We sell replacement cooling parts for light trucks, and our customers need an electronically controlled radiator fan clutch. It sits between the water pump's hub and the fan, and lets the engine computer choose the fan's speed.

1. **Drive.** It screws onto the pump hub: M36 x 1.5, right hand, 20 mm of thread, tightened by the drive. Garages use a 47 mm spanner. The hub turns at up to 4,500 rpm.
2. **Fan.** Our fan has a 5 mm plate with a 173 mm centring bore. It needs four M6 studs on a 207 mm circle, with nuts from the front. Its thrust is 300 N, toward the radiator.
3. **Torque.** Fully on and hot, pass at least 40 N m with the fan no more than 300 rpm behind the hub.
4. **Control.** Any speed in between, from a 12 V pulsed output (14 V when charging) rated at 3 A. If the current is lost, the fan must be driven.
5. **Release.** With the hub at 1,800 rpm and the clutch warm, the fan falls to half speed within 45 s.
6. **Speed signal.** Six pulses per fan turn, on a 5 V three-wire circuit.
7. **Room and mass.** At most 150 mm from the hub's seating face to the front, and 4 kg, because the pump's bearing carries it.
8. **Vehicle side.** A five-way harness plug, and beside it a fixed 6 mm stud, square to the pump axis, 210 mm from it and 46 mm forward of the seating face.
9. **Surroundings.** Air from -30 to 110 °C, road water, salt and dust. No servicing during the truck's life.
10. **Volume and price.** 50,000 a year, in the middle of the market. Cost matters, but returns cost us more.

We work with the usual automotive suppliers: presswork, machining, welding, sintering, plastics and rubber, forging, casting, plating, heat treatment, coil winding and electronics, with stockists for standard parts.

# The design

**What the clutch has to survive**

The fan needs 40 N m at 300 rpm of slip, or 31.4 rad/s. That alone makes 40 x 31.4 = 1.26 kW of heat. I size the drive for 80 N m, twice the need, and take hot oil at 150 °C. The closed body is designed for 2 bar, to cover hot air and spun oil. At 4,500 rpm the oil alone presses on the rim with ½ x 970 x 471² x (0.0835² - 0.0674²) Pa = 2.6 bar, so seal and leak test must be set for more.

**Sheared oil instead of a friction lining**

A magnetic friction clutch holds well when locked, but intermediate speeds mean steady slipping: 20 N m at 900 rpm of slip puts 1.9 kW into a dry lining, which wears. Silicone oil sheared between parts that never touch gives any speed without that wear. The price is some slip at all times.

Plain discs are the simplest shear faces. The 207 mm stud circle keeps the body inside the stud heads, at about 98 mm radius, which leaves a disc of about 87 mm. With 0.7 mm gaps on both faces and oil at 4.8 Pa s, which my charge has at 150 °C, it passes only 39 N m at 300 rpm.

So the rotor carries three ridges on each face, at radii 70, 74 and 78 mm, running in grooves in the housing and cover. They overlap by 5.3 mm with 0.5 mm at the flanks. The flanks give 2π x Σr³ x 4 x 5.3/0.5 = 0.33 m³ and the flat faces 0.10 m³. Feed windows and slots take back about 0.03. Torque is then 0.40 x 4.8 x 31.4 = 60 N m.

**A reservoir that turns with the pump**

If the reservoir turned with the fan, an idling fan would barely throw oil. At a quarter of hub speed the pressure is one sixteenth. I fix the reservoir to the shaft, so oil is ready whenever the engine runs.

It holds 68 mL and the charge is 45 mL of 30,000 cSt oil. Spun, the oil lies outside radius 44.8 mm. It leaves through a 6 mm bore at radius 56.5 mm and reaches both faces through six windows in the rotor.

Two wipers on the rotor's rim dam the slower oil and push it back through drilled passages, 1.5 mm jets and two spouts. The spout holes in the valve plate end at 43.75 mm, so they stay dry when cold. At 150 °C the oil swells by about 12% and reaches 42.6 mm, so the charge or the holes must change.

**A valve that fails open**

A leaf spring holds the valve open and the coil closes it, so a broken wire leaves the fan driven. The armature swings 1 degree, which lifts the reed 1.7 mm at the bore's centre. The opening round the bore, π x 6 x 1.7 = 32 mm², then exceeds the bore's 28 mm².

**A coil that stands still**

A coil turning with the valve would need slip rings, which wear and dislike salt. Mine sits on its own 6805 bearing and sends its flux across running gaps: 0.7 mm from can to speed target, 0.7 mm from steel insert to reservoir, and 0.4 mm from shaft to coil hub. Stainless spacers keep the flux out of the main bearing.

The winding has 540 turns of 0.5 mm wire at a mean radius of 26.85 mm. That is 91 m and 8 ohms, so 1.5 A and 18 W at 12 V.

The target's six teeth carry flux and also pass under a Hall sensor in the coil body. A moulded arm runs to the vehicle's stud. The force there acts 104 mm from the axis, so 1 N m of bearing drag would load the stud with only 10 N. A silicone bushing and an EPDM grommet take up engine movement.

**Bearing and shaft**

The fan's seat is 25.5 mm in front of the main bearing's centre, and tilt would close the ridges' gaps, so I use a double-row 30 x 55 x 19 bearing. An aluminium seat would grow about 0.07 mm more than the bearing at 150 °C, against a fit of 0.03 mm. The seat is therefore a mild steel insert.

The shaft is C45. At the 18 mm knurl, 80 N m gives 16T/πd³ = 70 MPa. Normalised C45 yields at about 177 MPa in shear; fatigue at the knurl is still to be calculated. Its end is staked over the rotor and clamps the rotor, valve plate, spacers and bearing rings as one stack.

**Processes at 50,000 a year**

- Housing, cover and rotor are pressure die cast in A380, with draft and walls near 3 mm. The ridges are cast to size, and their tips and the seats are turned.
- The shaft is drop forged, turned and ground. Insert, coil hub and spacers are turned from tube.
- Can and reservoir are drawn from DC01 sheet, and the target is bent from it. Valve plate, armature, spring, reed and terminals come from progressive dies, which asks for sensible webs and rounded corners.
- The bobbin is PPS-GF40; coil body and arm are PA6-GF30. The body is moulded round the wound bobbin and terminals, which encloses the coil.
- Bearings, screws, studs, O-rings, oil, magnet and harness parts are bought.

**Building it up**

1. Cast the housing round the insert, press in the main bearing, roll the lip and stake on the target.
2. Wind and overmould the coil, solder and pot the sensor board, then add can, hub and bearing.
3. Press the coil unit onto the shaft, then the coil spacer and housing unit, and slip on the plain spacer.
4. Rivet the valve to its plate, crimp on the reservoir, set in the rotor's spouts, press this unit on and stake the shaft.
5. Dose the oil, fit O-ring and cover, drive the six M4 screws and four studs.
6. Leak test above 2.6 bar and balance. Equipment for both has still to be planned.
7. Fit the arm and harness.

**Check against the brief**

The changes asked for under 4 and 5, the sensor under 6 and the change to the oil charge or spout holes are still missing from the model that follows, and it can't be released until all are in it.

1. Drive: met. The M36 x 1.5 thread is 23 mm deep including its lead-in, under a 47 mm hexagon. Running at 4,500 rpm is to be tested.
2. Fan: met in nominal sizes. A pilot of the full 173 mm could bind in the fan's bore, so it is turned to 172.9 ± 0.05 mm, which leaves at least 0.05 mm of clearance. The studs stand 13 mm proud on the 207 mm circle. Thrust and 2 bar together load each cover screw with about 830 N, or 94 MPa. Class 8.8 yields at 640 MPa; a tightening torque that keeps the preload above 830 N when hot must be set.
3. Torque: met by calculation with the gaps full of oil, and to be tested. Below 3.2 Pa s the clutch falls short of 40 N m, and at 150 °C a 12,500 cSt oil has only about 2 Pa s, which would give some 25 N m. The charge is therefore a 30,000 cSt oil: at 2 x 30,000/12,500 = 4.8 Pa s it gives 0.40 x 4.8 x 31.4 = 60 N m, which leaves a margin for the guessed viscosity and for thinning under fast shear.
4. Control: missed by estimate, as the valve may not close when hot. The current is met, with 2.2 A at 14 V and -30 °C. The valve opens without current. Intermediate speeds and hot closing are to be tested: my estimates leave the pull at 12 V little or no margin over the spring. Once shut, the magnet must also hold the reed against the spun oil, which pushes on the bore with 3.6 N at 4,500 rpm. The winding must get thicker wire, which pulls harder in the same room; how far the 3 A and the coil's heat allow this, and whether the spring must be softer too, has to be worked out.
5. Release: missed by estimate, and to be tested. With a 12,500 cSt oil I estimate 30 s warm, and about three times that cold. With the 30,000 cSt charge the same jets take 30 x 30,000/12,500 = 72 s warm, which must come within 45 s. The thick oil also reaches the rotor more slowly, so the supply bore and jets have to be worked out again together, and a wider bore adds to the oil's push on the reed under 4. The jets are a compromise: larger ones release faster but rob the supply at idle and when cold.
6. Signal: six teeth give six pulses. The Hall sensor for the 5 V three-wire circuit isn't on the modelled board yet. The sensor's output is to be tested.
7. Room and mass: met, at 136.4 of 150 mm and 3.4 of 4 kg.
8. Vehicle side: met for the stud. The grommet sits 210.7 mm from the axis and 46.1 mm forward of the seating face. The connector is five-way, but the vehicle's plug type must still be asked for.
9. Surroundings: to be tested. Common FKM seals stiffen below about -20 °C, so the O-rings and bearing seals are of a low-temperature FKM grade, which costs more. A cold leak test still matters. Long part-speed running at high hub speed may overheat the oil, so the fins' cooling has to be worked out. So have salt protection for the phosphated shaft and the unserviced life of bearings, grease and oil.
10. Volume: the processes suit 50,000 a year. Price: not costed, which must be done before release.

The ridge gaps are the dearest choice. Tolerances and tilt can use 0.45 of the 0.5 mm at the flanks, so the casting dies must be of precision class. A rotor 30 K hotter than the castings takes the last 78 x 0.000022 x 30 = 0.05 mm, so the gaps must be recalculated with heat.

design.py (build123d, millimetres) builds the pieces and their assembly, and ends with product, the parts list, where each made piece names the folder of its shop programs. Its other words: bodies: what moves as one, the first standing still; joins: how the copies of a body hold; joints: a tree, each at 0 in the pose drawn; flexible: thin and springy; stops: copies that meet at the end of a range; springs: their two ends; cables: drawn only; order: each copy with the way it comes from, and how far; show: about six seconds of the product at work; stands: false if it is held, hung or bolted down; mounted: what a wall, door or bench holds; set: formed after fitting; flexes: a piece that bends as the hinge; part_of: the larger machine; in_place: wound, tied or threaded where it sits; carries: the load of its use; yearly: how many are made in a year; spec: the ratings, loads, sizes and flows of such a product. Part 1 of 2:

FILE: design.py
"""Electronic viscous fan clutch. Round pieces are built about z, which runs from the castings' joint face toward the hexagon."""
from itertools import accumulate
from math import cos, pi, radians, sin, sqrt, tan

from build123d import *


# Shaft and bearings
length, hex_z = 136.4, 96
hex_af, hex_h = 47, 18
thread_d, thread_pitch, thread_l, mouth_d = 36, 1.5, 23, 40  # M36 x 1.5 hub of the water pump, thread
core_r, relief_r, relief_w = 17.2, 18.25, 3
well_r, well_z, cone_z = 10.5, 56, 69
collar_r, collar_z, neck_r, neck_z = 22, 66, 14, 55
main_bearing, main_z = (30, 55, 19, 38), 4  # double-row 3006: bore, outside, width, inner ring
coil_bearing, coil_z = (25, 37, 7, 28.8), 29  # 6805
main_top, coil_top = main_z + main_bearing[2], coil_z + coil_bearing[2]
press_grip, seat_grip, tight_grip, play = 0.04, 0.005, 0.015, 0.05  # fits, a side; both bearings sit steel in steel, so that they stay tight when hot
stem_r, spacer_r = 10, 18  # a nonmagnetic sleeve on the stem keeps the flux out of the main bearing
sleeve_r, coil_seat_r, sleeve_seat_r = main_bearing[0] / 2 + seat_grip, coil_bearing[0] / 2 + seat_grip, stem_r + tight_grip
main_bore_r, coil_bore_r = main_bearing[1] / 2 - tight_grip, coil_bearing[1] / 2 - seat_grip
step_back = 0.5  # steps and sleeve stand back, so that the shaft's staked end clamps the whole stack
main_shoulder_r, coil_shoulder_r, lip_reach, lip_wall, lip_h = 25.5, 17, 1.3, 1.2, 1
knurl_r, stake_r, stake_h, hollow_r, hollow_z = 9, 10.5, 1.5, 6, -17

# Housing and cover
body_r, rim_r, spigot_r, trough_r, dome_r, flat_r = 93.35, 90.5, 83.5, 80.5, 70.5, 52
face_z, hub_z, cuff_z, land_z, trough_z, wall, draft = 19, 22, 12, 5, 0.5, 3, 2
fin_count, fin_t, fin_root_r, fin_z, fin_end_z, fin_end_r = 72, 1.4, 0.8, 21.5, 17, 91.5
long_fin_r, short_fin_r, stub_fin_r, pad_fin_r = 54.5, 60, 69, 75
pad_r, pad_span, pad_z, pad_angles = 88, 11.5, 15, (30, 150, 270)
mark_count, mark_r, mark_d, mark_depth = 8, 47, 8.4, 0.5
screw_count, screw_r, screw_d, screw_l, screw_hole, ear_r, ear_h = 6, 92, 4, 14, 4.8, 7.4, 7  # ISO 4762 M4 in ISO 273 coarse holes, lengths
stud_r, stud_d, stud_l, boss_r, boss_h, lug_angles = 103.5, 6, 25, 7.7, 12, (45, 135, 225, 315)  # ISO 7380 M6 for the fan's nuts, lengths
pilot_r, pilot_corner, run_out_d, run_out_h = spigot_r + wall - play, 7, 7, 2  # the fan's 173 mm bore centres on the turned pilot; a counterbore takes each stud's run-out
cover_parting, cover_flange_z, cover_ear_h, dish_r, dish_flat_r, dish_z = -2, -6, 8, 28, 20, -24
front_fin_count, front_fin_r = 48, (34, 56)
seal_bore, seal_cord, seal_r, seal_depth, spigot_play = 167, 2, 86.2, 1.55, 0.05
insert_r, insert_neck_r, insert_flare, anchor_zs, anchor_w, anchor_depth = 32.5, 31, 0.8, (14, 18), 2, 1
hub_r = insert_r + wall
target_r, target_ring_r, target_t, tooth_count, tooth_w = 39.2, 36.2, 2, 6, 20
target_top = main_top + target_t

# Shear ridges, cast to size and faced at their tips, and rotor
ridges, ridge_w, ridge_h, ridge_draft, side_gap, tip_gap = (70, 74, 78), 1.2, 6, 3, 0.5, 0.7
chamber_r, feed_r, feed_w, feed_count, window_count = 67.4, 64, 4, 4, 6
rotor_r, rotor_top, rotor_bottom, web_z, rotor_hub_r, rotor_hub_z = 82, -9.5, -15, -13, 14, -19
rotor_mid = (rotor_top + rotor_bottom) / 2
rear_tips, front_tips = rotor_top + tip_gap, rotor_bottom - tip_gap
wiper_r, spout_r, spout_d, spout_z = 83.1, 40, 7, 2
passage_d, jet_d, jet_z = 3.5, 1.5, -7  # the jets keep the return below what the open valve supplies

# Valve and oil
plate_r, plate_t, plate_z, slot_r, slot_w, slot_span = 64.5, 2, -1, 23.25, 7.5, 63.5
plate_top = plate_z + plate_t
knurl_top = plate_z - 1  # the full stem runs through the plate to take its flux, and ends in a recess of the rotor's hub
recess_r, recess_z = stem_r + 0.5, knurl_top - step_back
port_r, port_d, reed_tip_r = 56.5, 6, 4
tank_foot_r, tank_in_r, tank_r, tank_z, tank_t, crimp_w = 30, insert_r + 0.7, 61, 11, 1, 2
tank_seal_bore, tank_seal_cord, tank_seal_depth = 125, 1.5, 1.15
oil_ml = 45  # spun, it lies outside the spouts' holes and the reservoir's foot, which vent it
armature_r, armature_bore, armature_t, tongue_x, tongue_w, leaf_t, leaf_w = 33, 30, 1.2, 48, 8, 0.5, 24
pivot_x, valve_swing, leaf_preload, leaf_bend_r, stop_x, stop_d = -40, 1, 2.5, 4, 44, 5
rivet_d, rivet_hole, rivet_edge, rivet_x, root_x, rivet_y = 3, 3.1, 5, 22.2, -48, 7

# Coil unit; x runs out along the socket
can_r, can_t, can_z, skirt_z = 36.5, 2, coil_z + 24, target_top + 1.5
barrel_r, hub_flange_r, hub_neck_r, hub_head_r, hub_head_h, flux_gap = 21, 23, 17, 18.2, 0.8, 0.4
bobbin_z, bobbin_r, bobbin_t, bobbin_head, winding_r, jacket_r = coil_z + 1.5, 32, 1.1, 2.6, 31.5, 34.2
bobbin_top = can_z - can_t
harness_z = bobbin_top - 1.1  # level of coil pins, socket, post, arm and conduit
block_r, block_x, block_w, block_z, block_top = 32.5, 58.5, 32, harness_z - 2, harness_z + 7.7
tooth_gap, sensor_wall = 1, 1.3
target_z = harness_z - sensor_wall - tooth_gap
pocket_r, pocket_x, pocket_w, sump_x, sump_w, board_z = 34, 56, 27.6, 49.5, 16.6, harness_z + 1.5
shroud_x, seat_x, mouth_x, shroud_w, shroud_h, hood_w, hood_h = 65, 67, 82, 38.5, 17, 18, 13.3
plug_w, plug_h, plug_x, nose_w, nose_h, plug_play = 33, 11.6, 92.5, 27.6, 7.6, 0.4
gland_x, gland_l, gland_depth, seal_lip, key_y, key_w, key_z = 61, 4, 1, 0.45, 6, 2, -4.6  # the plug's seal and key
bracket_x, bracket_w, bracket_y, bracket_h = 40.5, 15, 41, 10
post_y, post_w, post_h, post_x, barb_x = 33.7, 9, 4.4, bracket_x + bracket_w / 2, 71
post_rib_t, post_rib_h = 3, 9.6
tab_w, tab_t, tab_l, tab_x, tab_pitch = 2.8, 0.8, 15, 52, 5  # DIN 46244 tabs
tab_ys = [tab_pitch * k for k in range(-2, 3)]
board_x, board_l, board_w, board_t, sensor_x, magnet_d, magnet_h = 34.6, 20, 26.4, 0.8, target_r - target_t / 2, 6, 4
lead_ys = tab_ys[0], tab_ys[-1]  # the outer tabs feed the coil
tail_w, tail_h, tail_hole, pin_d, pin_x, pin_bend_r, pin_hole = 1.2, 3.3, 1.7, 1, 26.5, 1.5, 1.3  # tails and pins stand up through the board and locate it
lead_slot_y, lead_slot_w, lead_slot_depth = 7.5, 1.2, 0.6
board_top = board_z + board_t

# Arm and harness
eye_x, eye_l, eye_r, eye_bore_r = 50, 17.5, 11.5, 8.5
arm_root, arm_legs = (54.5, 40), [(48, 29), (69, 35), (15, 61), (54.5, 4)]  # length and angle of each leg
arm_t, arm_h, rib_t, rib_w, rib_gap, tie_x, tie_w = 3, 22, 3, 3.3, 6.4, 2, 4.5
grommet_x, grommet_r, grommet_hole_r, peg_xs, peg_d, clip_x = 15, 15, 8.5, (35.5, 47.5), 5, 38
paddle_h, flange_t, flange_w = 42, 4.4, 7.2  # the web widens round the grommet, with a flange behind it
connector_x, connector_y, connector_l, connector_w, connector_h, connector_pitch = 40, -11, 41, 12.6, 30, 4
conduit_r, corrugation, tape_r, tape_l, wire_d = 4.7, 2.4, 3, 24, 1.7

axis_height, housing_turn, shaft_turn, coil_turn = 93.6, -9.5, 19, 66

arm_line = list(accumulate([Vector(l, 0).rotate(Axis.Z, angle) for l, angle in arm_legs], initial=Vector(arm_root)))
foot, knee, crank, tip = (Pos(point) * Rot(0, 0, angle) for point, (_, angle) in zip(arm_line, arm_legs))
screw_places = PolarLocations(screw_r, screw_count).locations
stud_places = PolarLocations(stud_r, len(lug_angles), lug_angles[0]).locations
on_floor = (Align.CENTER, Align.CENTER, Align.MIN)


def outline(corners, plane=Plane.XY):
    """A face from its corners, (x, y) or (x, y, radius)."""
    with BuildSketch(plane) as face:
        Polygon(*[c[:2] for c in corners], align=None)
        for x, y, radius in (c for c in corners if len(c) == 3):
            fillet(face.vertices().sort_by_distance((x, y, 0))[0], radius)
    return face.sketch


def turned(corners, mode=Mode.ADD):
    """Revolves a section of (r, z) corners about z."""
    return revolve(outline(corners, Plane.XZ), Axis.Z, mode=mode)


def ring(r0, r1, z0, z1, mode=Mode.ADD):
    return turned([(r0, z0), (r1, z0), (r1, z1), (r0, z1)], mode)


def mirrored(half):
    """Corners on one side of x, completed by their mirror image."""
    return [(c[0], -c[1], *c[2:]) for c in half] + half[::-1]


def oval(x0, x1, w, h, taper=0, mode=Mode.ADD, y=0, z=0):
    """A round-sided prism along x."""
    with BuildSketch(Plane.YZ.offset(x0)) as face:
        with Locations((y, z)):
            SlotOverall(max(w, h), min(w, h), rotation=90 * (h > w))
    return extrude(face.sketch, x1 - x0, taper=taper, mode=mode)


def fin(side):
    """A drafted fin with rounded edges, from its side view; the first and last corners lie on its root."""
    root, crest = side[0][1], side[1][1]
    half = fin_t / 2 + abs(crest - root) * tan(radians(draft))
    over = crest + (crest - root) / 100
    with BuildPart() as blade:
        extrude(outline(side, Plane.XZ), 2 * half, both=True)
        extrude(outline([(-half, root), (half, root), (fin_t / 2, over), (-fin_t / 2, over)], Plane.YZ), stud_r, mode=Mode.INTERSECT)
        flanks = blade.faces().sort_by(SortBy.AREA)[-2:]
        fillet([e for e in flanks.edges() if abs(e.center().Z - root) > 0.1], 0.5)
    return blade.part


def finned(section, sides):
    """Revolves a section with a ring of fins on it, each blended into its own sector."""
    pitch, sectors = 360 / len(sides), {}
    for side in set(sides):
        with BuildPart() as sector:
            revolve(outline(section, Plane.XZ).rotate(Axis.Z, -pitch / 2), Axis.Z, pitch)
            add(fin(side))
            fillet([e for e in sector.edges(Select.NEW) if abs(e.center().Z - side[0][1]) > 0.05], fin_root_r)
        sectors[side] = sector.solid()
    first, *others = (Rot(0, 0, k * pitch) * sectors[side] for k, side in enumerate(sides))
    return first.fuse(*others, glue=True)


def rear_fin(r0, r1, root):
    fall = (fin_z - fin_end_z) / (fin_end_r - long_fin_r)
    return (r0 - 1, root), (r0, fin_z - fall * (r0 - long_fin_r), 3), (r1 - 0.7, fin_end_z + fall * (fin_end_r - r1), 3), (r1, root)


def fin_span(angle):
    """Fins are long and short in turn, and give way at lugs, pads and ears."""
    if angle in lug_angles:
        return stub_fin_r, fin_end_r
    if any(0 < abs(angle - a) < pad_span / 2 for a in pad_angles):
        return pad_fin_r, fin_end_r
    if angle % (360 / screw_count) == 0:
        return short_fin_r, spigot_r + 1
    return long_fin_r if angle % (720 / fin_count) or angle in pad_angles else short_fin_r, fin_end_r


def ridge(r, root, way, gap=0, h=ridge_h):
    """The section of a drafted ridge, or with a gap of its groove: from its root over its tip and back."""
    foot = ridge_w / 2 + gap + ridge_h * tan(radians(ridge_draft))
    top = foot - h * tan(radians(ridge_draft))
    at_root, at_tip = ((), (0.5,)) if gap else ((0.5,), ())
    return [(r - foot, root, *at_root), (r - top, root + way * h, *at_tip), (r + top, root + way * h, *at_tip), (r + foot, root, *at_root)]


def grooves(tips, way, stock=0):
    """A casting's grooved face from inside outward, with any stock on its tips."""
    return [c for r in ridges for c in ridge(r, tips - way * stock, way, side_gap + (stock - tip_gap) * tan(radians(ridge_draft)), ridge_h + stock)]


def feed_slots(tips, way):
    """Radial slots that lead the oil across a casting's ridges, into the outermost groove."""
    with BuildSketch(Plane.XY.offset(tips - way)) as slots:
        with PolarLocations((feed_r + ridges[-1] + 0.8) / 2, feed_count, 15):
            SlotOverall(ridges[-1] + 0.8 - feed_r, feed_w)
    return extrude(slots.sketch, ridge_h + 1.3, dir=(0, 0, way), taper=ridge_draft, mode=Mode.PRIVATE)


def rolled_lip(bore_r, z):
    """The section of a lip that is rolled over a bearing's outer ring."""
    return [(bore_r + lip_wall, z), (bore_r + lip_wall, z - lip_h, 0.8), (bore_r - lip_reach, z - lip_h), (bore_r - lip_reach, z)]


insert_top = target_top + 0.7
anchors = [c for z in anchor_zs for c in ((insert_r, z), (insert_r - anchor_depth, z), (insert_r - anchor_depth, z + anchor_w), (insert_r, z + anchor_w))]


def make_flux_insert(staked=True):  # seats the main bearing; the casting shrinks onto it and into its two grooves
    neck = insert_neck_r
    head = [(neck + insert_flare, target_top), (neck + insert_flare, insert_top, 0.5), (neck, insert_top), (neck - 0.7, target_top), (neck - 1.5, insert_top)]
    with BuildPart() as insert:
        turned([(main_shoulder_r, main_top), (main_bore_r, main_top), (main_bore_r, main_z), *rolled_lip(main_bore_r, main_z)[::-1], (insert_r, main_z), *anchors,
                (insert_r, main_top), (neck, main_top), *([(neck, target_top), *head] if staked else [(neck, insert_top)]), (main_shoulder_r, insert_top)])
    return insert.part


def make_housing(stock=0):
    spigot, tips = spigot_r - spigot_play, rear_tips - stock
    with BuildPart() as housing:
        # Chucking pads and screw ears
        with BuildSketch(Plane.XY.offset(-stock)) as pads:
            for a in pad_angles:
                Polygon((0, 0), *[Vector(stud_r, 0).rotate(Axis.Z, a + s * pad_span / 2) for s in (-1, 1)], align=None)
            Circle(body_r, mode=Mode.INTERSECT)
            Circle(pad_r, mode=Mode.SUBTRACT)
            fillet(pads.vertices(), 1)
        extrude(amount=pad_z + stock, taper=draft)
        with BuildSketch(Plane.XY.offset(-stock)):
            with PolarLocations(0, screw_count):
                add(outline(mirrored([(spigot_r - 0.3, ear_r), (screw_r, ear_r)])))
            with Locations(screw_places):
                Circle(ear_r)
        extrude(amount=ear_h + stock, taper=draft)

        # Dome, trough and rim, with the fins
        add(finned([(0, tips), (0, hub_z), (hub_r - 0.2, hub_z, 1), (hub_r, face_z, 1), (flat_r, face_z, 10), (dome_r - 0.3, face_z - 5.5, 2.5),
                    (dome_r + 0.3, trough_z, 1.5), (trough_r - 0.2, trough_z, 1.5), (trough_r + 0.2, land_z, 1), (rim_r - 0.2, land_z, 1),
                    (rim_r, -stock), (spigot + 1.5 * stock, -stock), (spigot + stock, rear_tips + 1), (spigot + stock - 0.5, tips)],
                   [rear_fin(*fin_span(a), -stock) for a in range(0, 360, 360 // fin_count)]))

        with BuildPart(mode=Mode.SUBTRACT):
            # Oil room, the insert's cuff and the grooves
            turned([(0, tips - 1), (spigot, tips - 1), (ridges[-1] + 3, tips), *grooves(rear_tips, 1, stock)[::-1], (chamber_r, tips), (chamber_r - 0.8, face_z - 7.6, 1.5),
                    (flat_r - 0.5, face_z - wall, 7), (hub_r + 0.3, face_z - wall, 1.5), (hub_r, cuff_z, 1), (insert_r, cuff_z), *anchors, (insert_r, hub_z), (0, hub_z)])
            add(feed_slots(rear_tips, 1))

            # Screw holes and ejector marks
            with Locations((0, 0, -stock)), Locations(screw_places):
                Cone(screw_hole / 2 + 0.3, screw_hole / 2, ear_h + stock, align=on_floor)
            with Locations((0, 0, face_z)), PolarLocations(mark_r, mark_count):
                Cone(mark_d / 2 - mark_depth, mark_d / 2 + mark_depth, 2 * mark_depth)
    return housing.part


def make_cover():
    floor, crest = front_tips - ridge_h, hex_z - length
    with BuildPart() as cover:
        # Each fan lug is a square corner with one side running to the nearest ear
        with BuildSketch(Plane.XY.offset(cover_parting)):
            stud, ear = Vector(stud_r, 0).rotate(Axis.Z, lug_angles[0]), Vector(screw_r, 0).rotate(Axis.Z, 360 / screw_count)
            side, edge = (ear - stud).length, ear_r - 0.2
            add(outline([(-edge, -edge, edge), (side, -edge), (side, side), (-edge, side)], Plane(stud, x_dir=ear - stud)))
        lug = extrude(amount=cover_flange_z - cover_parting, taper=draft)
        mirror([lug, mirror(lug, Plane.XZ)], Plane.YZ)
        for places, r, h in (screw_places, ear_r, cover_ear_h), (stud_places, boss_r, boss_h):
            with Locations(places):
                add(turned([(0, 0), (r - 0.1, 0), (r, cover_parting), (r - 0.4, -h, 1), (0, -h)], Mode.PRIVATE))

        # Flange, the fan's pilot and the dish; the front fins are long and short in turn
        sides = [((r - 0.8, floor - 1), (r, crest, 6), (spigot_r - 1.8, crest, 6), (spigot_r - 1, floor - 1)) for r in front_fin_r]
        add(finned([(0, 0), (body_r, 0), (body_r, cover_parting), (body_r - 0.2, cover_flange_z), (pilot_r + 0.9, cover_flange_z, 1.5), (pilot_r + 0.7, -boss_h),
                    (pilot_r, -boss_h), (pilot_r, floor - wall, pilot_corner), (dish_r, floor - wall, 5), (dish_flat_r, dish_z - wall, 5), (0, dish_z - wall)],
                   sides * (front_fin_count // 2)))

        with BuildPart(mode=Mode.SUBTRACT):
            # Seal step, working chamber, grooves and threads
            turned([(0, 0), (seal_r, 0), (seal_r, -seal_depth), (spigot_r, -seal_depth), (spigot_r, front_tips), *grooves(front_tips, -1)[::-1], (chamber_r, front_tips),
                    (chamber_r - 0.4, floor, 1.5), (dish_r - 0.5, floor, 8), (dish_flat_r - 0.5, dish_z, 2), (0, dish_z)])
            add(feed_slots(front_tips, -1))
            for places, d in (screw_places, screw_d), (stud_places, stud_d):
                with Locations(places):
                    Cylinder(d / 2, 2 * boss_h)
            with Locations(stud_places):
                Cone(run_out_d / 2 - 0.1, run_out_d / 2 + 0.1, 2 * run_out_h)
    return cover.part


def make_rotor(stock=0):  # the same after half a turn, so that it fits the valve plate either way
    stop_z = plate_z - leaf_t - armature_t - (stop_x + stop_d / 2 - pivot_x) * tan(radians(valve_swing))
    rear, front = ([c for r in ridges for c in ridge(r, root, way, h=ridge_h + stock)] for root, way in ((rotor_top, 1), (rotor_bottom, -1)))
    with BuildPart() as rotor:
        turned([(0, plate_z + stock), (rotor_hub_r - 0.3, plate_z + stock), (rotor_hub_r, rotor_top, 1.5), *rear, (rotor_r - 0.1, rotor_top), (rotor_r, rotor_mid),
                (rotor_r - 0.1, rotor_bottom), *front[::-1], (chamber_r - 0.5, rotor_bottom), (chamber_r - 2, web_z, 1.5), (rotor_hub_r, web_z, 1.5),
                (rotor_hub_r - 0.3, rotor_hub_z - stock), (0, rotor_hub_z - stock)])

        # The armature's stop, and windows through the inner ridges that feed both faces
        with Locations((0, 0, rotor_top)), PolarLocations(stop_x, 2):
            Cone(stop_d / 2 + 0.2, stop_d / 2, stop_z - rotor_top, align=on_floor)
        fillet(rotor.edges(Select.LAST).group_by(Axis.Z)[0], 1)
        with BuildSketch(Plane.XY.offset(rotor_mid)):
            with PolarLocations((feed_r + ridges[1] + 2) / 2, window_count):
                SlotOverall(ridges[1] + 2 - feed_r, feed_w)
        extrude(amount=2 * ridge_h, both=True, taper=-ridge_draft, mode=Mode.SUBTRACT)

        # Each wiper dams the oil at a passage, which leads it along a rib, through a jet and up a spout into the reservoir
        wiper = revolve(outline([(rotor_r - 1, rotor_top), (wiper_r + 0.8 * stock, rotor_top), (wiper_r + stock, rotor_mid),
                                 (wiper_r + 0.8 * stock, rotor_bottom), (rotor_r - 1, rotor_bottom)], Plane.XZ), Axis.Z, 6, mode=Mode.PRIVATE)
        with PolarLocations(0, 2, 91.5):
            add(wiper)
        with BuildSketch(Plane.XY.offset(web_z)):
            with PolarLocations((spout_r + chamber_r) / 2 - 1.5, 2, 90):
                SlotOverall(chamber_r - spout_r + 6, 7.5)
        extrude(amount=rotor_bottom - web_z, taper=10)
        with PolarLocations(spout_r, 2, 90):
            add(turned([(0, rotor_top), (spout_d / 2 + 0.35, rotor_top), (spout_d / 2 - 0.1, spout_z, 0.6), (0, spout_z)], Mode.PRIVATE))
            fillet(rotor.edges(Select.LAST).group_by(Axis.Z)[0], 1)
            add(turned([(0, jet_z), (1.6, jet_z, 0.8), (2.1, spout_z), (0, spout_z)], Mode.PRIVATE), mode=Mode.SUBTRACT)
            if not stock:
                passage = turned([(0, -1), (passage_d / 2, 0), (passage_d / 2, rotor_r), (0, rotor_r)], Mode.PRIVATE)
                add(Pos(-1, 0, rotor_mid) * Rot(0, 90, 0) * passage, mode=Mode.SUBTRACT)
                Hole(jet_d / 2, -rotor_mid)
        turned([(0, 0), (recess_r, 0), (recess_r, recess_z, 0.4), (knurl_r + 0.3, recess_z), (knurl_r, recess_z - 1), (knurl_r, rotor_hub_z - 1), (0, rotor_hub_z - 1)], Mode.SUBTRACT)
    return rotor.part


def stem(stock=0):
    """The shaft's knurl, bearing seats and neck, with any grinding stock on the seats"""
    step = coil_z + step_back
    corners = [(knurl_r + press_grip, rotor_hub_z), (knurl_r + press_grip, knurl_top)]
    for r, z0, z1 in (sleeve_seat_r, knurl_top, step), (coil_seat_r, step, coil_top):
        corners += [(r - 0.3, z0), (r + stock, z0 + 2.5 * (0.3 + stock)), (r + stock, z1)]
    return corners + [(neck_r, coil_top), (neck_r, neck_z), (collar_r, collar_z), (collar_r, hex_z - hex_h)]


hex_chamfers = [(hex_af / 2 - 0.2, hex_z), (hex_af / 2 + 4, hex_z - 2.4), (hex_af / 2 + 4, hex_z - hex_h + 3)]
well_tip, hollow_tip = well_z - well_r * tan(radians(20)), hollow_z + hollow_r * tan(radians(20))

def make_shaft():
    run_out, end = hex_z - thread_l, rotor_hub_z - stake_h
    with BuildPart() as shaft:
        with BuildSketch(Plane.XY.offset(hex_z)):
            RegularPolygon(hex_af / 2, 6, major_radius=False)
        extrude(amount=-hex_h)
        turned([(0, hex_z), *hex_chamfers, (collar_r, hex_z - hex_h), (0, hex_z - hex_h)], Mode.INTERSECT)

        # The stem's hollow end is staked over the rotor
        turned([(0, hollow_tip), (hollow_r, hollow_z), (hollow_r, end), (stake_r, end, 1), (stake_r, rotor_hub_z), *stem(), (0, hex_z - hex_h)])

        # Mounting thread and the well under it
        major = thread_d / 2
        turned([(0, hex_z), (mouth_d / 2, hex_z), (major, hex_z - mouth_d / 2 + major), (major, run_out), (relief_r, run_out), (relief_r, run_out - relief_w),
                (core_r, run_out - relief_w), (core_r, cone_z), (well_r, well_z + 3), (well_r, well_z), (0, well_tip)], Mode.SUBTRACT)
    return shaft.part


def make_spacer():
    with BuildPart() as spacer:
        ring(stem_r + play, spacer_r, 0, main_z - plate_top)
        chamfer(spacer.edges().filter_by(GeomType.CIRCLE), 0.2)
    return spacer.part

sleeve_z = main_z + step_back
sleeve_collar = [(neck_r, coil_z), (spacer_r, main_top + 2), (spacer_r, main_top)]
sleeve_lead = [(stem_r + 0.3, coil_z), (stem_r, coil_z - 1)]


def make_coil_spacer():  # a collar between the bearings, with the sleeve under the main one
    with BuildPart() as spacer:
        turned([*sleeve_collar, (sleeve_r, main_top), (sleeve_r, sleeve_z + 1), (sleeve_r - 0.3, sleeve_z), (stem_r, sleeve_z), *sleeve_lead[::-1]])
    return spacer.part


target_section = [(0, main_top), (target_r, main_top, 2 * target_t), (target_r, target_z), (target_r - target_t, target_z),
                  (target_r - target_t, target_top, target_t), (0, target_top)]


def make_speed_target():
    with BuildPart() as target:
        turned(target_section)
        with BuildSketch():
            Circle(target_ring_r)
            with PolarLocations(target_r, tooth_count):
                Rectangle(tooth_w, tooth_w)
        extrude(amount=target_z, mode=Mode.INTERSECT)
        Cylinder(insert_neck_r + play, target_z, align=on_floor, mode=Mode.SUBTRACT)
    return target.part


def rivet_holes(*xs):
    with Locations(*[(x, y) for x in xs for y in (-rivet_y, rivet_y)]):
        Circle(rivet_hole / 2, mode=Mode.SUBTRACT)


def make_valve_plate():
    with BuildPart() as plate:
        with BuildSketch():
            Circle(plate_r)
            Circle(stem_r + 2 * play, mode=Mode.SUBTRACT)
            with BuildLine(mode=Mode.PRIVATE):
                arc = CenterArc((0, 0), slot_r, -slot_span / 2, slot_span)
            with PolarLocations(0, 4):  # the slots part the inner pole from the outer
                SlotArc(arc, slot_w, mode=Mode.SUBTRACT)
            with PolarLocations(spout_r, 2, 90):
                Circle(spout_d / 2 + 0.25, mode=Mode.SUBTRACT)
            with Locations((port_r, 0)):
                Circle(port_d / 2, mode=Mode.SUBTRACT)
            rivet_holes(root_x)
        extrude(amount=plate_t)
    return plate.part


def tank_section(rim, foot_r=tank_foot_r):
    """The reservoir's foot, channel and seal step, ended by the corners of its rim."""
    t, step = tank_t, plate_top + tank_seal_depth
    return [(foot_r, plate_top), (foot_r, plate_top + t), (tank_in_r, plate_top + t, t), (tank_in_r, tank_z, 3 * t), (tank_r, tank_z, 3 * t), (tank_r, step + t, t),
            (plate_r + t + play, step + t, 1.8 * t), *rim, (plate_r + play, step, 0.8 * t), (tank_r - t, step, 2 * t), (tank_r - t, tank_z - t, 2 * t),
            (tank_in_r + t, tank_z - t, 2 * t), (tank_in_r + t, plate_top, 2 * t)]


def make_reservoir():  # crimped round the plate, over an O-ring
    with BuildPart() as reservoir:
        under = plate_z - tank_t
        turned(tank_section([(plate_r + tank_t + play, under, tank_t), (plate_r - crimp_w, under), (plate_r - crimp_w, plate_z), (plate_r + play, plate_z)]))
    return reservoir.part


def make_oil():  # as it lies in the spinning reservoir with the valve shut
    wall_r, top = tank_r - tank_t, tank_z - tank_t
    level = sqrt(wall_r ** 2 - 1000 * oil_ml / pi / (top - plate_top))
    with BuildPart() as oil:
        turned([(level, plate_top), (wall_r, plate_top), (wall_r, top, 2 * tank_t), (level, top)])
        add([p * make_root_rivet() for p in root_places], mode=Mode.SUBTRACT)
    return oil.part


def make_armature():
    with BuildPart() as armature:
        with BuildSketch() as blank:
            Circle(armature_r)
            Rectangle(tongue_x, tongue_w, align=(Align.MIN, Align.CENTER))  # backs the reed against the oil's pressure
            fillet(blank.vertices(), 2)
            Circle(armature_bore / 2, mode=Mode.SUBTRACT)
            rivet_holes(-rivet_x, rivet_x)
        extrude(amount=armature_t)
    return armature.part


def leaf_blank():
    with BuildSketch() as blank:
        add(outline(mirrored([(root_x - rivet_edge, leaf_w / 2, 3), (rivet_edge - rivet_x, leaf_w / 2, 3)])))
        rivet_holes(root_x, -rivet_x)
    return blank.sketch


bend_axis = Axis((pivot_x, 0, -leaf_bend_r), (0, 1, 0))
swung = Pos(bend_axis.position) * Rot(0, valve_swing, 0) * Pos(-bend_axis.position)


def make_leaf_spring():
    with BuildPart() as spring:
        flat = extrude(leaf_blank(), leaf_t)
        split(bisect_by=Plane.YZ.offset(pivot_x), keep=Keep.BOTTOM)
        revolve(spring.faces().group_by(Axis.X)[-1], bend_axis, valve_swing)
        add(swung * split(flat, Plane.YZ.offset(pivot_x), mode=Mode.PRIVATE))
    return spring.part


def make_reed():
    with BuildPart() as reed:
        with BuildSketch():
            add(outline(mirrored([(rivet_x - rivet_edge, leaf_w / 2, 3), (armature_r - 2, leaf_w / 2, 8), (stop_x, reed_tip_r, 8),
                                  (port_r + reed_tip_r, reed_tip_r, 3.5)])))
            rivet_holes(rivet_x)
        extrude(amount=leaf_t)
    return reed.part


def block_plan(r, x, w):
    """From a circle about the axis out to x, w wide."""
    with BuildSketch() as plan:
        Rectangle(x, w, align=(Align.MIN, Align.CENTER))
        Circle(r, mode=Mode.SUBTRACT)
        fillet(plan.vertices().group_by(Axis.X)[0], 0.7)
    return plan.sketch


can_section = [(0, can_z), (can_r, can_z, 2 * can_t), (can_r, skirt_z), (can_r - can_t, skirt_z), (can_r - can_t, bobbin_top, can_t), (0, bobbin_top)]


def make_coil_can():
    with BuildPart() as can:
        turned(can_section)
        with BuildSketch():
            Circle(hub_neck_r + play)
            add(block_plan(block_r - 0.2, can_r + 5, block_w + 0.4))
        extrude(amount=can_z, mode=Mode.SUBTRACT)
    return can.part


hub_outside = [(hub_neck_r, bobbin_top), (barrel_r, bobbin_top), (barrel_r, bobbin_z), (hub_flange_r, bobbin_z)]
hub_inside = [(coil_bore_r, coil_top), (coil_shoulder_r, coil_top), (coil_shoulder_r, coil_top + 1), (neck_r + flux_gap, coil_top + 1)]


def make_coil_hub():
    top = can_z + hub_head_h
    with BuildPart() as hub:
        turned([(neck_r + flux_gap, top), (hub_head_r, top, 0.6), (hub_head_r, can_z), (hub_neck_r, can_z), *hub_outside, (hub_flange_r, coil_z),
                *rolled_lip(coil_bore_r, coil_z), (coil_bore_r, coil_z), *hub_inside])
    return hub.part


def make_bobbin():
    bore, core, head = barrel_r + play, barrel_r + bobbin_t + 0.1, bobbin_top - bobbin_head
    with BuildPart() as bobbin:
        turned([(bore, bobbin_z), (bobbin_r, bobbin_z), (bobbin_r, bobbin_top), (bore + 0.2, bobbin_top)])
        turned([(core, bobbin_z + bobbin_t, 0.4), (bobbin_r, bobbin_z + bobbin_t - 0.3), (bobbin_r, head + 0.3), (core, head, 0.4)], Mode.SUBTRACT)

        # The thick flange is moulded round the two pins, and a slot leads the wire's start out past the turns
        with Locations(*[(pin_x, y, harness_z) for y in lead_ys]):
            Cylinder(pin_d / 2, bobbin_r, rotation=(0, 90, 0), align=on_floor, mode=Mode.SUBTRACT)
        with Locations((core - 0.5, lead_slot_y, head)):
            Box(bobbin_r, lead_slot_w, 2 * lead_slot_depth, align=(Align.MIN, Align.CENTER, Align.CENTER), mode=Mode.SUBTRACT)
    return bobbin.part


def make_winding():  # 540 turns
    with BuildPart() as winding:
        ring(barrel_r + bobbin_t, winding_r, bobbin_z, bobbin_top)
        add([make_bobbin(), *[p * make_coil_pin() for p in pin_places]], mode=Mode.SUBTRACT)
    return winding.part


def tab_blank(start):
    """A tab with its anchoring waist, and its narrow tail from start."""
    half, anchor = tab_w / 2, (pocket_x + block_x) / 2 - tab_x
    return outline(mirrored([(start, tail_w / 2), (2, tail_w / 2, 0.4), (2.8, half, 0.4), (anchor - 1, half, 0.4), (anchor, half - 0.6, 0.6), (anchor + 1, half, 0.4),
                             (tab_l - 1.2, half, 0.4), (tab_l, half - 0.6, 0.4)]))


def make_terminal():
    half, flat = tab_t / 2, 2 * tab_t
    with BuildPart() as terminal:
        extrude(tab_blank(flat), half, both=True)
        extrude(outline([(flat, -half), (-half, -half, 2 * tab_t), (-half, tail_h), (half, tail_h), (half, half, tab_t), (flat, half)], Plane.XZ), tail_w / 2, both=True)
    return terminal.part


def make_coil_pin():
    with BuildPart() as pin:
        with BuildLine():
            FilletPolyline((pin_x - sensor_x, 0, 0), (0, 0, 0), (0, 0, tail_h), radius=pin_bend_r)
        with BuildSketch(Plane.YZ.offset(pin_x - sensor_x)):
            Circle(pin_d / 2)
        sweep()
    return pin.part


tab_places = [Pos(tab_x, y, harness_z) for y in tab_ys]
pin_places = [Pos(sensor_x, y, harness_z) for y in lead_ys]
magnet_place = Pos(sensor_x, 0, board_top)


def contacts():
    return [p * make_terminal() for p in tab_places] + [p * make_coil_pin() for p in pin_places]


def board_pocket():
    """The sensor's pocket; the board lies on its floor, with its parts in a sump."""
    with BuildPart() as pocket:
        extrude(Pos(0, 0, block_top) * block_plan(pocket_r, pocket_x, pocket_w), board_z - block_top, taper=0.8)
        extrude(Pos(0, 0, board_z) * block_plan(pocket_r + 0.3, sump_x, sump_w), harness_z - board_z, taper=2)
    return pocket.part


def socket_room():
    with BuildPart() as room:
        oval(mouth_x, seat_x, plug_w + plug_play + 0.2, plug_h + plug_play + 0.2, 0.6)
        with BuildSketch(Plane.YZ.offset(mouth_x)):
            Rectangle(hood_w - 4, hood_h - 1.8, align=(Align.CENTER, Align.MIN))
        extrude(amount=seat_x - mouth_x, taper=0.6)

        # A rib on the floor lets the plug in one way up only; its seal passes a lead-in to the closed bore round the tabs
        with BuildSketch(Plane.YZ.offset(seat_x)):
            with Locations((key_y, key_z)):
                Rectangle(key_w, key_w + 1, align=(Align.CENTER, Align.MAX))
        extrude(amount=mouth_x - seat_x, taper=0.6, mode=Mode.SUBTRACT)
        oval(seat_x, seat_x - 1.5, nose_w + plug_play + 0.9, nose_h + plug_play + 0.9, 20)
        oval(seat_x, block_x, nose_w + plug_play, nose_h + plug_play, 0.6)
    return Pos(0, 0, harness_z) * room.part


def make_coil_body():
    with BuildPart() as body:
        # Jacket round the winding
        turned([(winding_r, bobbin_z), (jacket_r - 0.3, bobbin_z), (jacket_r, harness_z), (jacket_r - 1.9, bobbin_top), (winding_r, bobbin_top)])

        # Sensor block and ribbed bracket
        for z in block_z, block_top:
            extrude(Pos(0, 0, harness_z) * block_plan(block_r, block_x, block_w), z - harness_z, taper=1)
        with BuildSketch(Plane.XY.offset(harness_z)):
            with Locations((bracket_x, bracket_y)):
                Rectangle(bracket_w, bracket_y - block_w / 2 + 1.5, align=(Align.CENTER, Align.MAX))
        extrude(amount=bracket_h / 2, both=True, taper=1)
        for way in (1, -1):
            with BuildSketch(Plane.XY.offset(harness_z + way * bracket_h / 2)):
                for y, l in (25, 16.5), (37.2, 4.4):
                    with Locations((bracket_x, y)), GridLocations(6.6, 0, 2, 1):
                        RectangleRounded(5, l, 0.6)
            extrude(amount=way * (1 - bracket_h / 2), taper=1, mode=Mode.SUBTRACT)

        # Channel in which the target's teeth pass under the sensor
        r0, r1, roof = target_r - target_t - tooth_gap, target_r + tooth_gap, target_z + tooth_gap
        turned([(r0, roof, 0.5), (r1, roof, 0.5), (r1 + 0.3, roof - bracket_h / 2), (r0 - 0.3, roof - bracket_h / 2)], Mode.SUBTRACT)

        # Socket, with a bridge for the plug's latch
        oval(pocket_x + 0.5, shroud_x, plug_w, plug_h + 0.6, z=harness_z)
        oval(shroud_x, mouth_x, shroud_w, shroud_h, z=harness_z)
        fillet(body.faces().filter_by_position(Axis.X, shroud_x - 0.01, shroud_x + 0.01)[0].outer_wire().edges(), 2)
        with BuildSketch(Plane.XY.offset(harness_z)):
            with Locations(((seat_x + mouth_x) / 2, 0)):
                Rectangle(mouth_x - seat_x, hood_w)
        extrude(amount=hood_h, taper=1)
        fillet(body.edges().filter_by(Axis.X).group_by(Axis.Z)[-1], 1.5)

        # Barbed post for the arm's bushing, its rib
        oval(post_x - 1, barb_x, post_w, post_h, y=post_y, z=harness_z)
        rib = outline(mirrored([(post_x - 1, post_rib_h / 2), (barb_x - 6, post_rib_h / 2, 3), (barb_x, post_h / 2 - 0.2)]), Plane.XZ)
        extrude(Pos(0, post_y, harness_z) * rib, post_rib_t / 2, both=True)
        oval(barb_x, barb_x + 3.5, post_w + 1.4, post_h + 1.4, 25, y=post_y, z=harness_z)
        add([socket_room(), board_pocket(), make_bobbin(), *contacts()], mode=Mode.SUBTRACT)
    return body.part


def make_sensor_board():
    with BuildPart() as board:
        with BuildSketch():
            RectangleRounded(board_l, board_w, 1, align=(Align.MIN, Align.CENTER))
            for x, ys, d in (tab_x, tab_ys, tail_hole), (sensor_x, lead_ys, pin_hole):
                with Locations(*[(x - board_x, y) for y in ys]):
                    Circle(d / 2, mode=Mode.SUBTRACT)
        extrude(amount=board_t)
    return board.part


def make_magnet():
    with BuildPart() as magnet:
        Cylinder(magnet_d / 2, magnet_h, align=on_floor)
    return magnet.part


def make_potting():  # the room of the board's parts is left empty
    with BuildPart() as potting:
        add(board_pocket())
        split(bisect_by=Plane.XY.offset(block_top - 0.6), keep=Keep.BOTTOM)
        with BuildSketch(Plane((board_x, 0, board_top))):
            RectangleRounded(board_l, board_w, 1, align=(Align.MIN, Align.CENTER))
        extrude(amount=harness_z - board_top, mode=Mode.SUBTRACT)
        add([magnet_place * make_magnet(), *contacts()], mode=Mode.SUBTRACT)
    return potting.part


eye_place = Pos(eye_x, post_y) * Rot(0, 90, 0)
across = Rot(-90, 0, 0)  # z through the arm's web, away from the harness
clip_place = knee * Pos(clip_x, 0)
grommet_place = tip * Pos(grommet_x, 0) * across
peg_places = [clip_place * across, *[tip * Pos(x, 0) * across for x in peg_xs]]
eye_core = [(eye_bore_r + 0.1, -0.5), (eye_bore_r - 0.1, eye_l + 0.5), (0, eye_l + 0.5)]
grommet_core = [(0, arm_t), (grommet_hole_r + 0.4, arm_t), (grommet_hole_r - 0.15, -arm_t), (0, -arm_t)]


def make_arm(drilled=True):
    tip_l, out = arm_legs[-1][0], rib_w + arm_t / 2

    def spot(place, x, y, *radius):
        return *tuple((place * Pos(x, y)).position)[:2], *radius

    with BuildPart() as arm:
        # Cranked web
        with BuildSketch():
            with BuildLine():
                FilletPolyline(*arm_line[:-1], spot(tip, tip_l + 5, 0), radius=arm_t)
                offset(amount=arm_t / 2)
            make_face()
        extrude(amount=paddle_h / 2 + 1, both=True, taper=0.6)
        side = mirrored([(-150, arm_h / 2), (-22, arm_h / 2, 10), (-5, paddle_h / 2, 6), (peg_xs[0] + 3, paddle_h / 2, 10), (tip_l, arm_h / 2, 8)])
        extrude(outline(side, Plane(tip * Rot(90, 0, 0))), 100, both=True, mode=Mode.INTERSECT)
        flange = outline([(-1, 0), (2, arm_t / 2 + flange_w, 2), (2 * grommet_x - 2, arm_t / 2 + flange_w, 2), (2 * grommet_x + 1, 0)])
        extrude(tip * Pos(0, 0, -grommet_r - 1 - flange_t / 2) * Rot(-1.5, 0, 0) * flange, flange_t / 2, both=True)

        # The crank's gusset, and a rib on each side of the clip's peg, one with a seat for a cable tie
        extrude(outline([spot(crank, -6, 2.5), spot(crank, 9.5, -7, 3), spot(tip, 5.5, -0.5), spot(tip, 0, 0)]), rib_t / 2, both=True)
        with BuildPart():
            extrude(outline([spot(foot, 0, 0), spot(knee, 0, 0), spot(crank, 0, 0), spot(tip, 0, 0), spot(tip, -3.4, 3.6, 0.8),
                             spot(knee, arm_legs[1][0] - 2, out, 5), spot(knee, 0, out), spot(foot, -1, out)]), rib_gap / 2 + rib_t, both=True)
            extrude(knee * outline(mirrored([(-5, rib_gap / 2 - 0.1), (20, rib_gap / 2 + 0.4)]), Plane.YZ), 100, both=True, mode=Mode.SUBTRACT)
            with Locations(knee * Pos(tie_x, out, rib_gap / 2 + rib_t)):
                Box(tie_w, 2 * out, 1.4, mode=Mode.SUBTRACT)

        # Eye, with drafted ends
        with BuildPart():
            with BuildSketch(Plane((eye_x + eye_l / 2, post_y))):
                Rectangle(eye_l, 3 * eye_r)
            extrude(amount=eye_r + 1, both=True, taper=0.8)
            with Locations(eye_place):
                Cylinder(eye_r, 3 * eye_l, mode=Mode.INTERSECT)
        add(eye_place * turned([(0, -0.5), *eye_core], Mode.PRIVATE), mode=Mode.SUBTRACT)
        add(grommet_place * turned(grommet_core, Mode.PRIVATE), mode=Mode.SUBTRACT)
        if drilled:
            with Locations(peg_places):
                Hole(peg_d / 2, arm_t)
    return arm.part


def make_bushing():
    heel, head = post_x - eye_x, barb_x - eye_x
    with BuildPart() as bushing:
        turned([(0, heel), (eye_bore_r + 0.4, heel), (eye_bore_r + 1.3, heel / 2, 0.5), (eye_bore_r + 1.3, 0), (eye_bore_r + 0.5, 0), (eye_bore_r + 0.3, eye_l),
                (eye_r, eye_l), (eye_r, head, 1), (0, head)])
        with BuildSketch():  # grips the post
            SlotOverall(post_w - 0.6, post_h - 0.6, rotation=90)
            Rectangle(post_rib_h - 0.6, post_rib_t - 0.6)
        extrude(amount=head, both=True, mode=Mode.SUBTRACT)
    return bushing.part


def make_grommet():
    half = arm_t / 2
    with BuildPart() as grommet:
        turned([(0, half + 7.5), (grommet_r, half + 7.5, 1), (grommet_r, half), (grommet_hole_r, half), (grommet_hole_r, -half),
                (grommet_hole_r + 2.3, -half), (grommet_hole_r + 2.3, -half - 1), (5, -half - 10.5, 1.5), (0, -half - 10.5)])
        # Funnel and bore for the vehicle's 6 mm stud
        turned([(0, half + 7.5), (9, half + 7.5), (5, half + 2), (2.8, -half - 6), (2.8, -half - 10.5), (0, -half - 10.5)], Mode.SUBTRACT)
    return grommet.part


def make_plug():
    beam = hood_h - 3.4
    with BuildPart() as plug:
        oval(seat_x, plug_x, plug_w, plug_h)
        fillet(plug.edges().group_by(Axis.X)[-1], 2.5)
        oval(block_x + 0.5, seat_x, nose_w, nose_h)
        add([make_plug_seal(), *[Pos(0, 0, -harness_z) * p * make_terminal() for p in tab_places]], mode=Mode.SUBTRACT)
        with Locations((mouth_x + 0.5, key_y, key_z + plug_play / 2)):  # keyway
            Box(mouth_x - seat_x + 0.5, key_w + plug_play, key_w, align=(Align.MAX, Align.CENTER, Align.MAX), mode=Mode.SUBTRACT)

        # Latch beam with its barb, thumb pad and pip
        extrude(outline([(mouth_x + 2, beam), (seat_x - 2, beam), (seat_x - 2, beam + 0.8), (seat_x - 0.6, beam + 2.2), (seat_x - 0.1, beam + 2.2),
                         (seat_x - 0.1, beam + 1.2), (mouth_x + 2, beam + 1.2)], Plane.XZ), 3, both=True)
        with Locations((plug_x, 0)):
            Box(plug_x - mouth_x - 1, 11, beam + 1.2, align=(Align.MAX, Align.CENTER, Align.MIN))
        with Locations((mouth_x + 3.5, 0, beam + 1.2)):
            Cone(1.6, 1, 1, align=on_floor)
        add(make_plug_retainer(), mode=Mode.SUBTRACT)
    return plug.part


def make_plug_seal():
    with BuildPart() as seal:
        oval(gland_x, gland_x + gland_l, nose_w, nose_h)
        for x in gland_x + gland_l / 4, gland_x + 3 * gland_l / 4:
            for way in 1, -1:
                oval(x, x + way * 0.8, nose_w + 2 * seal_lip, nose_h + 2 * seal_lip, 30)
        oval(gland_x, gland_x + gland_l, nose_w - 2 * gland_depth, nose_h - 2 * gland_depth, mode=Mode.SUBTRACT)
    return seal.part


def make_plug_retainer():
    with BuildPart() as retainer:
        extrude(outline(mirrored([(plug_x + 1.2, 10.7, 1), (mouth_x + 0.3, 10.7, 1), (mouth_x + 0.3, 5.5, 1), (plug_x, 5.5)]), Plane.XY.offset(plug_h / 2)), 6)
        chamfer(retainer.edges().group_by(Axis.Z)[-1], 0.3)
        # Barbed tongue that blocks the latch
        extrude(outline([(plug_x, 0), (mouth_x + 0.3, 0), (mouth_x + 0.3, 0.8), (mouth_x + 3, 1.6), (mouth_x + 3, 1.2), (plug_x, 1.2)],
                        Plane.XZ.shift_origin((0, 0, plug_h / 2 + 1))), 2.5, both=True)
    return retainer.part

def make_plug_lock():
    with BuildPart() as lock:
        oval(plug_x, plug_x + 1.2, plug_w - 2, 6)
        with Locations(*[(plug_x, y) for y in tab_ys]):
            Cylinder(wire_d / 2 + 0.2, 4, rotation=(0, 90, 0), mode=Mode.SUBTRACT)
    return lock.part


def peg(reach, barb):
    """A push-in peg through the arm's web."""
    r, half = peg_d / 2 - 0.05, arm_t / 2
    head = [(r, half + 0.1), (r + barb, half + 0.1), (r + barb / 2, reach - 3), (1, reach)] if barb else [(r, reach, 0.8)]
    return across * turned([(0, -half), (r, -half), *head, (0, reach)], Mode.PRIVATE)


connector_zs = [connector_pitch * k for k in range(-2, 3)]


def make_connector():
    back, tail = -arm_t / 2 - connector_y, 16
    with BuildPart() as connector:
        with BuildSketch(Plane.YZ):
            RectangleRounded(connector_w - 2, connector_h - 4, 2)
        extrude(amount=tail)
        oval(tail, connector_l - 5.5, connector_w - 1.2, connector_h - 1.6)
        oval(connector_l - 5.5, connector_l, connector_w, connector_h)
        fillet(connector.edges().group_by(Axis.X)[-1], 1.2)

        # Keying rib, latch guards and catch
        with Locations((tail + 10, -2.5)):
            Box(20, 1.4, connector_h - 0.6)
        with Locations((tail + 15, -connector_w / 2, 4), (tail + 15, -connector_w / 2, -4)):
            Box(14.5, 6.4, 1.4)
        with Locations((tail + 4, -connector_w / 2)):
            Box(5.5, 4.4, 4)

        # Holder with one barbed and one plain peg
        extrude(outline([(-8, back), (-7, back - 5, 1), (-2.5, back - 5), (-2.5, back - 3), (1, back - 3), (1, back - 5), (tail + 3, back - 5), (tail + 3, back, 0.8)]), 6, both=True)
        add([Pos(x - connector_x, -connector_y) * peg(reach, barb) for x, reach, barb in zip(peg_xs, (9.7, 7), (0.6, 0))])

        # Mouth and five tabs
        oval(connector_l, tail + 4, connector_w - 3.6, connector_h - 4, mode=Mode.SUBTRACT)
        with Locations(*[(tail + 8, 0, z) for z in connector_zs]):
            Box(8, tab_t, tab_w)
    return connector.part

def make_connector_lock():
    with BuildPart() as lock:
        half = connector_h / 2 - 2
        extrude(outline(mirrored([(-2, half + 1.2, 1), (12.5, half + 1.2), (12.5, half), (0, half)]), Plane.XZ), 3, both=True)
        with Locations((-1, 0)):
            Box(2, connector_w - 2, 2 * half - 2)
        with Locations((6, 0)):
            Box(7.5, 2, 2 * connector_h, mode=Mode.SUBTRACT)
        with Locations(*[(0, 0, z) for z in connector_zs]):
            Cylinder(wire_d / 2 + 0.2, 6, rotation=(0, 90, 0), mode=Mode.SUBTRACT)
    return lock.part


clip_y = -arm_t / 2 - 1 - conduit_r


def make_clip():
    with BuildPart() as clip:
        with Locations((0, -arm_t / 2 - 0.5)):
            Box(22, 1, 6)
        with Locations((0, clip_y)):
            Cylinder(conduit_r + 0.8, 5, rotation=(0, 90, 0))
            Cylinder(conduit_r, 5, rotation=(0, 90, 0), mode=Mode.SUBTRACT)
        with Locations((0, clip_y - conduit_r)):
            Box(5, 4, 7, mode=Mode.SUBTRACT)
        add(peg(10, 0.5))
    return clip.part


def harness_path():
    corners = [Pos(plug_x + 5.5, -1.5), Pos(plug_x + 9.5, 2.5), Pos(plug_x + 9.5, 19), knee * Pos(clip_x - 26, clip_y - 0.8), knee * Pos(clip_x - 6, clip_y),
               knee * Pos(clip_x + 6, clip_y), tip * Pos(12, -18.5), tip * Pos(connector_x - 6, connector_y - 2.5)]
    with BuildLine() as path:
        FilletPolyline(*[c.position for c in corners], radius=[5, 20, 25, 30, 20, 30])
    return path.wire()


def make_conduit():  # the bore is smooth
    path = harness_path()
    start, end = tape_l - 3, path.length - tape_l

    def station(s):
        return Plane(path @ (s / path.length), x_dir=(0, 0, 1), z_dir=path % (s / path.length))

    def hose(r, s0, s1):
        return Solid.sweep(Face(Wire.make_circle(r, station(s0))), path.trim(s0 / path.length, s1 / path.length))

    with BuildPart() as conduit:
        add(hose(tape_r, 0, path.length))
        add(hose(conduit_r - 0.5, start, end))
        with Locations(*[station(start + 1 + k * corrugation) for k in range(int((end - start) / corrugation))]):
            Cylinder(conduit_r, corrugation * 0.6)
        add(hose(tape_r - 0.4, 0, path.length), mode=Mode.SUBTRACT)
    return conduit.part


def make_inner_ring(bore, outside, width, shoulder):
    with BuildPart() as inner:
        ring(bore / 2, shoulder / 2, 0, width)
    return inner.part


def make_outer_ring(bore, outside, width, shoulder):
    with BuildPart() as outer:
        ring((outside + bore - shoulder) / 2, outside / 2, 0, width)
        ring(shoulder / 2 + 0.05, outside / 2, 0.3, width - 0.3)
    return outer.part


def make_o_ring(bore=seal_bore, cord=seal_cord):
    with BuildPart() as seal:
        Torus((bore + cord) / 2, cord / 2)
    return seal.part


def make_reservoir_seal():
    return make_o_ring(tank_seal_bore, tank_seal_cord)


def screw(d, l, head, key):
    with BuildPart() as piece:
        turned([(0, -l), (0.4 * d, -l), (d / 2, 0.1 * d - l), (d / 2, 0), *head, (0, head[-1][1])])
        with BuildSketch(Plane.XY.offset(head[-1][1])):
            RegularPolygon(key / 2, 6, major_radius=False)
        extrude(amount=-2.1, mode=Mode.SUBTRACT)
    return piece.part


def make_housing_screw():
    return screw(screw_d, screw_l, [(3.5, 0), (3.5, 4, 0.6)], 3)


def make_fan_stud():
    return screw(stud_d, stud_l, [(5.25, 0), (5.25, 0.5), (4.3, 2.4, 4), (2.4, 3.3)], 4)


def make_rivet(grip=leaf_t + armature_t):
    with BuildPart() as rivet:
        turned([(0, 1.8), (2.2, 1.8, 2), (2.65, 0), (rivet_d / 2, 0), (rivet_d / 2, -grip), (2.65, -grip), (2.2, -grip - 1.8, 2), (0, -grip - 1.8)])
    return rivet.part


def make_root_rivet():
    return make_rivet(leaf_t + plate_t)


root_places = [Pos(root_x, y, plate_top) for y in (-rivet_y, rivet_y)]
upright = Pos(0, 0, axis_height) * Rot(90, 0, 0)
on_shaft, on_fan, on_coil = (upright * Rot(0, 0, a) for a in (shaft_turn, housing_turn, coil_turn))
on_leaf = on_shaft * Pos(0, 0, plate_z - leaf_t)
on_armature = on_leaf * swung
on_arm = on_coil * Pos(0, 0, harness_z)
on_connector = on_arm * tip * Pos(connector_x, connector_y)

if __name__ == "__main__":
    housing_screw, fan_stud, rivet, root_rivet = make_housing_screw(), make_fan_stud(), make_rivet(), make_root_rivet()
    terminal, coil_pin = make_terminal(), make_coil_pin()
    assembly = Compound(children=[
        on_coil * make_coil_body(),  # Coil body
        on_coil * make_bobbin(),  # Bobbin
        on_coil * make_winding(),  # Winding
        on_coil * make_coil_can(),  # Coil can
        on_coil * make_coil_hub(),  # Coil hub
        on_coil * Pos(0, 0, coil_z) * make_outer_ring(*coil_bearing),  # Coil bearing outer ring
        *[on_coil * p * terminal for p in tab_places],  # Terminal
        *[on_coil * p * coil_pin for p in pin_places],  # Coil pin
        on_coil * Pos(board_x, 0, board_top) * Rot(180, 0, 0) * make_sensor_board(),  # Sensor board
        on_coil * magnet_place * make_magnet(),  # Magnet
        on_coil * make_potting(),  # Potting
        on_arm * make_arm(),  # Arm
        on_arm * eye_place * make_bushing(),  # Bushing
        on_arm * grommet_place * make_grommet(),  # Grommet
        on_arm * make_plug(),  # Plug
        on_arm * make_plug_seal(),  # Plug seal
        on_arm * make_plug_retainer(),  # Plug retainer
        on_arm * make_plug_lock(),  # Plug lock
        on_connector * make_connector(),  # Connector
        on_connector * make_connector_lock(),  # Connector lock
        on_arm * clip_place * make_clip(),  # Clip
        on_arm * make_conduit(),  # Conduit
        on_shaft * make_shaft(),  # Shaft
        on_shaft * Pos(0, 0, coil_z) * make_inner_ring(*coil_bearing),  # Coil bearing inner ring
        on_shaft * make_coil_spacer(),  # Coil spacer
        on_shaft * Pos(0, 0, main_z) * make_inner_ring(*main_bearing),  # Main bearing inner ring
        on_shaft * Pos(0, 0, plate_top) * make_spacer(),  # Spacer
        on_shaft * Pos(0, 0, plate_z) * make_valve_plate(),  # Valve plate
        on_shaft * make_reservoir(),  # Reservoir
        on_shaft * Pos(0, 0, plate_top + tank_seal_depth / 2) * make_reservoir_seal(),  # Reservoir seal
        on_shaft * make_oil(),  # Oil
        on_shaft * make_rotor(),  # Rotor
        on_leaf * make_leaf_spring(),  # Leaf spring
        on_armature * Pos(0, 0, -armature_t) * make_armature(),  # Armature
        on_armature * make_reed(),  # Reed
        *[on_shaft * p * root_rivet for p in root_places],  # Root rivet
        *[on_armature * Pos(x, y, leaf_t) * rivet for x in (-rivet_x, rivet_x) for y in (-rivet_y, rivet_y)],  # Rivet
        on_fan * make_housing(),  # Housing
        on_fan * make_flux_insert(),  # Flux insert
        on_fan * make_speed_target(),  # Speed target
        on_fan * Pos(0, 0, main_z) * make_outer_ring(*main_bearing),  # Main bearing outer ring
        on_fan * Pos(0, 0, -seal_depth / 2) * make_o_ring(),  # O-ring
        on_fan * make_cover(),  # Cover
        *[on_fan * p * Pos(0, 0, ear_h) * housing_screw for p in screw_places],  # Housing screw
        *[on_fan * p * fan_stud for p in stud_places],  # Fan stud
    ])


def at(place, *point):
    return list((place * Pos(*point)).position)


def way(place, *direction):
    return list((place * Pos(*direction)).position - place.position)
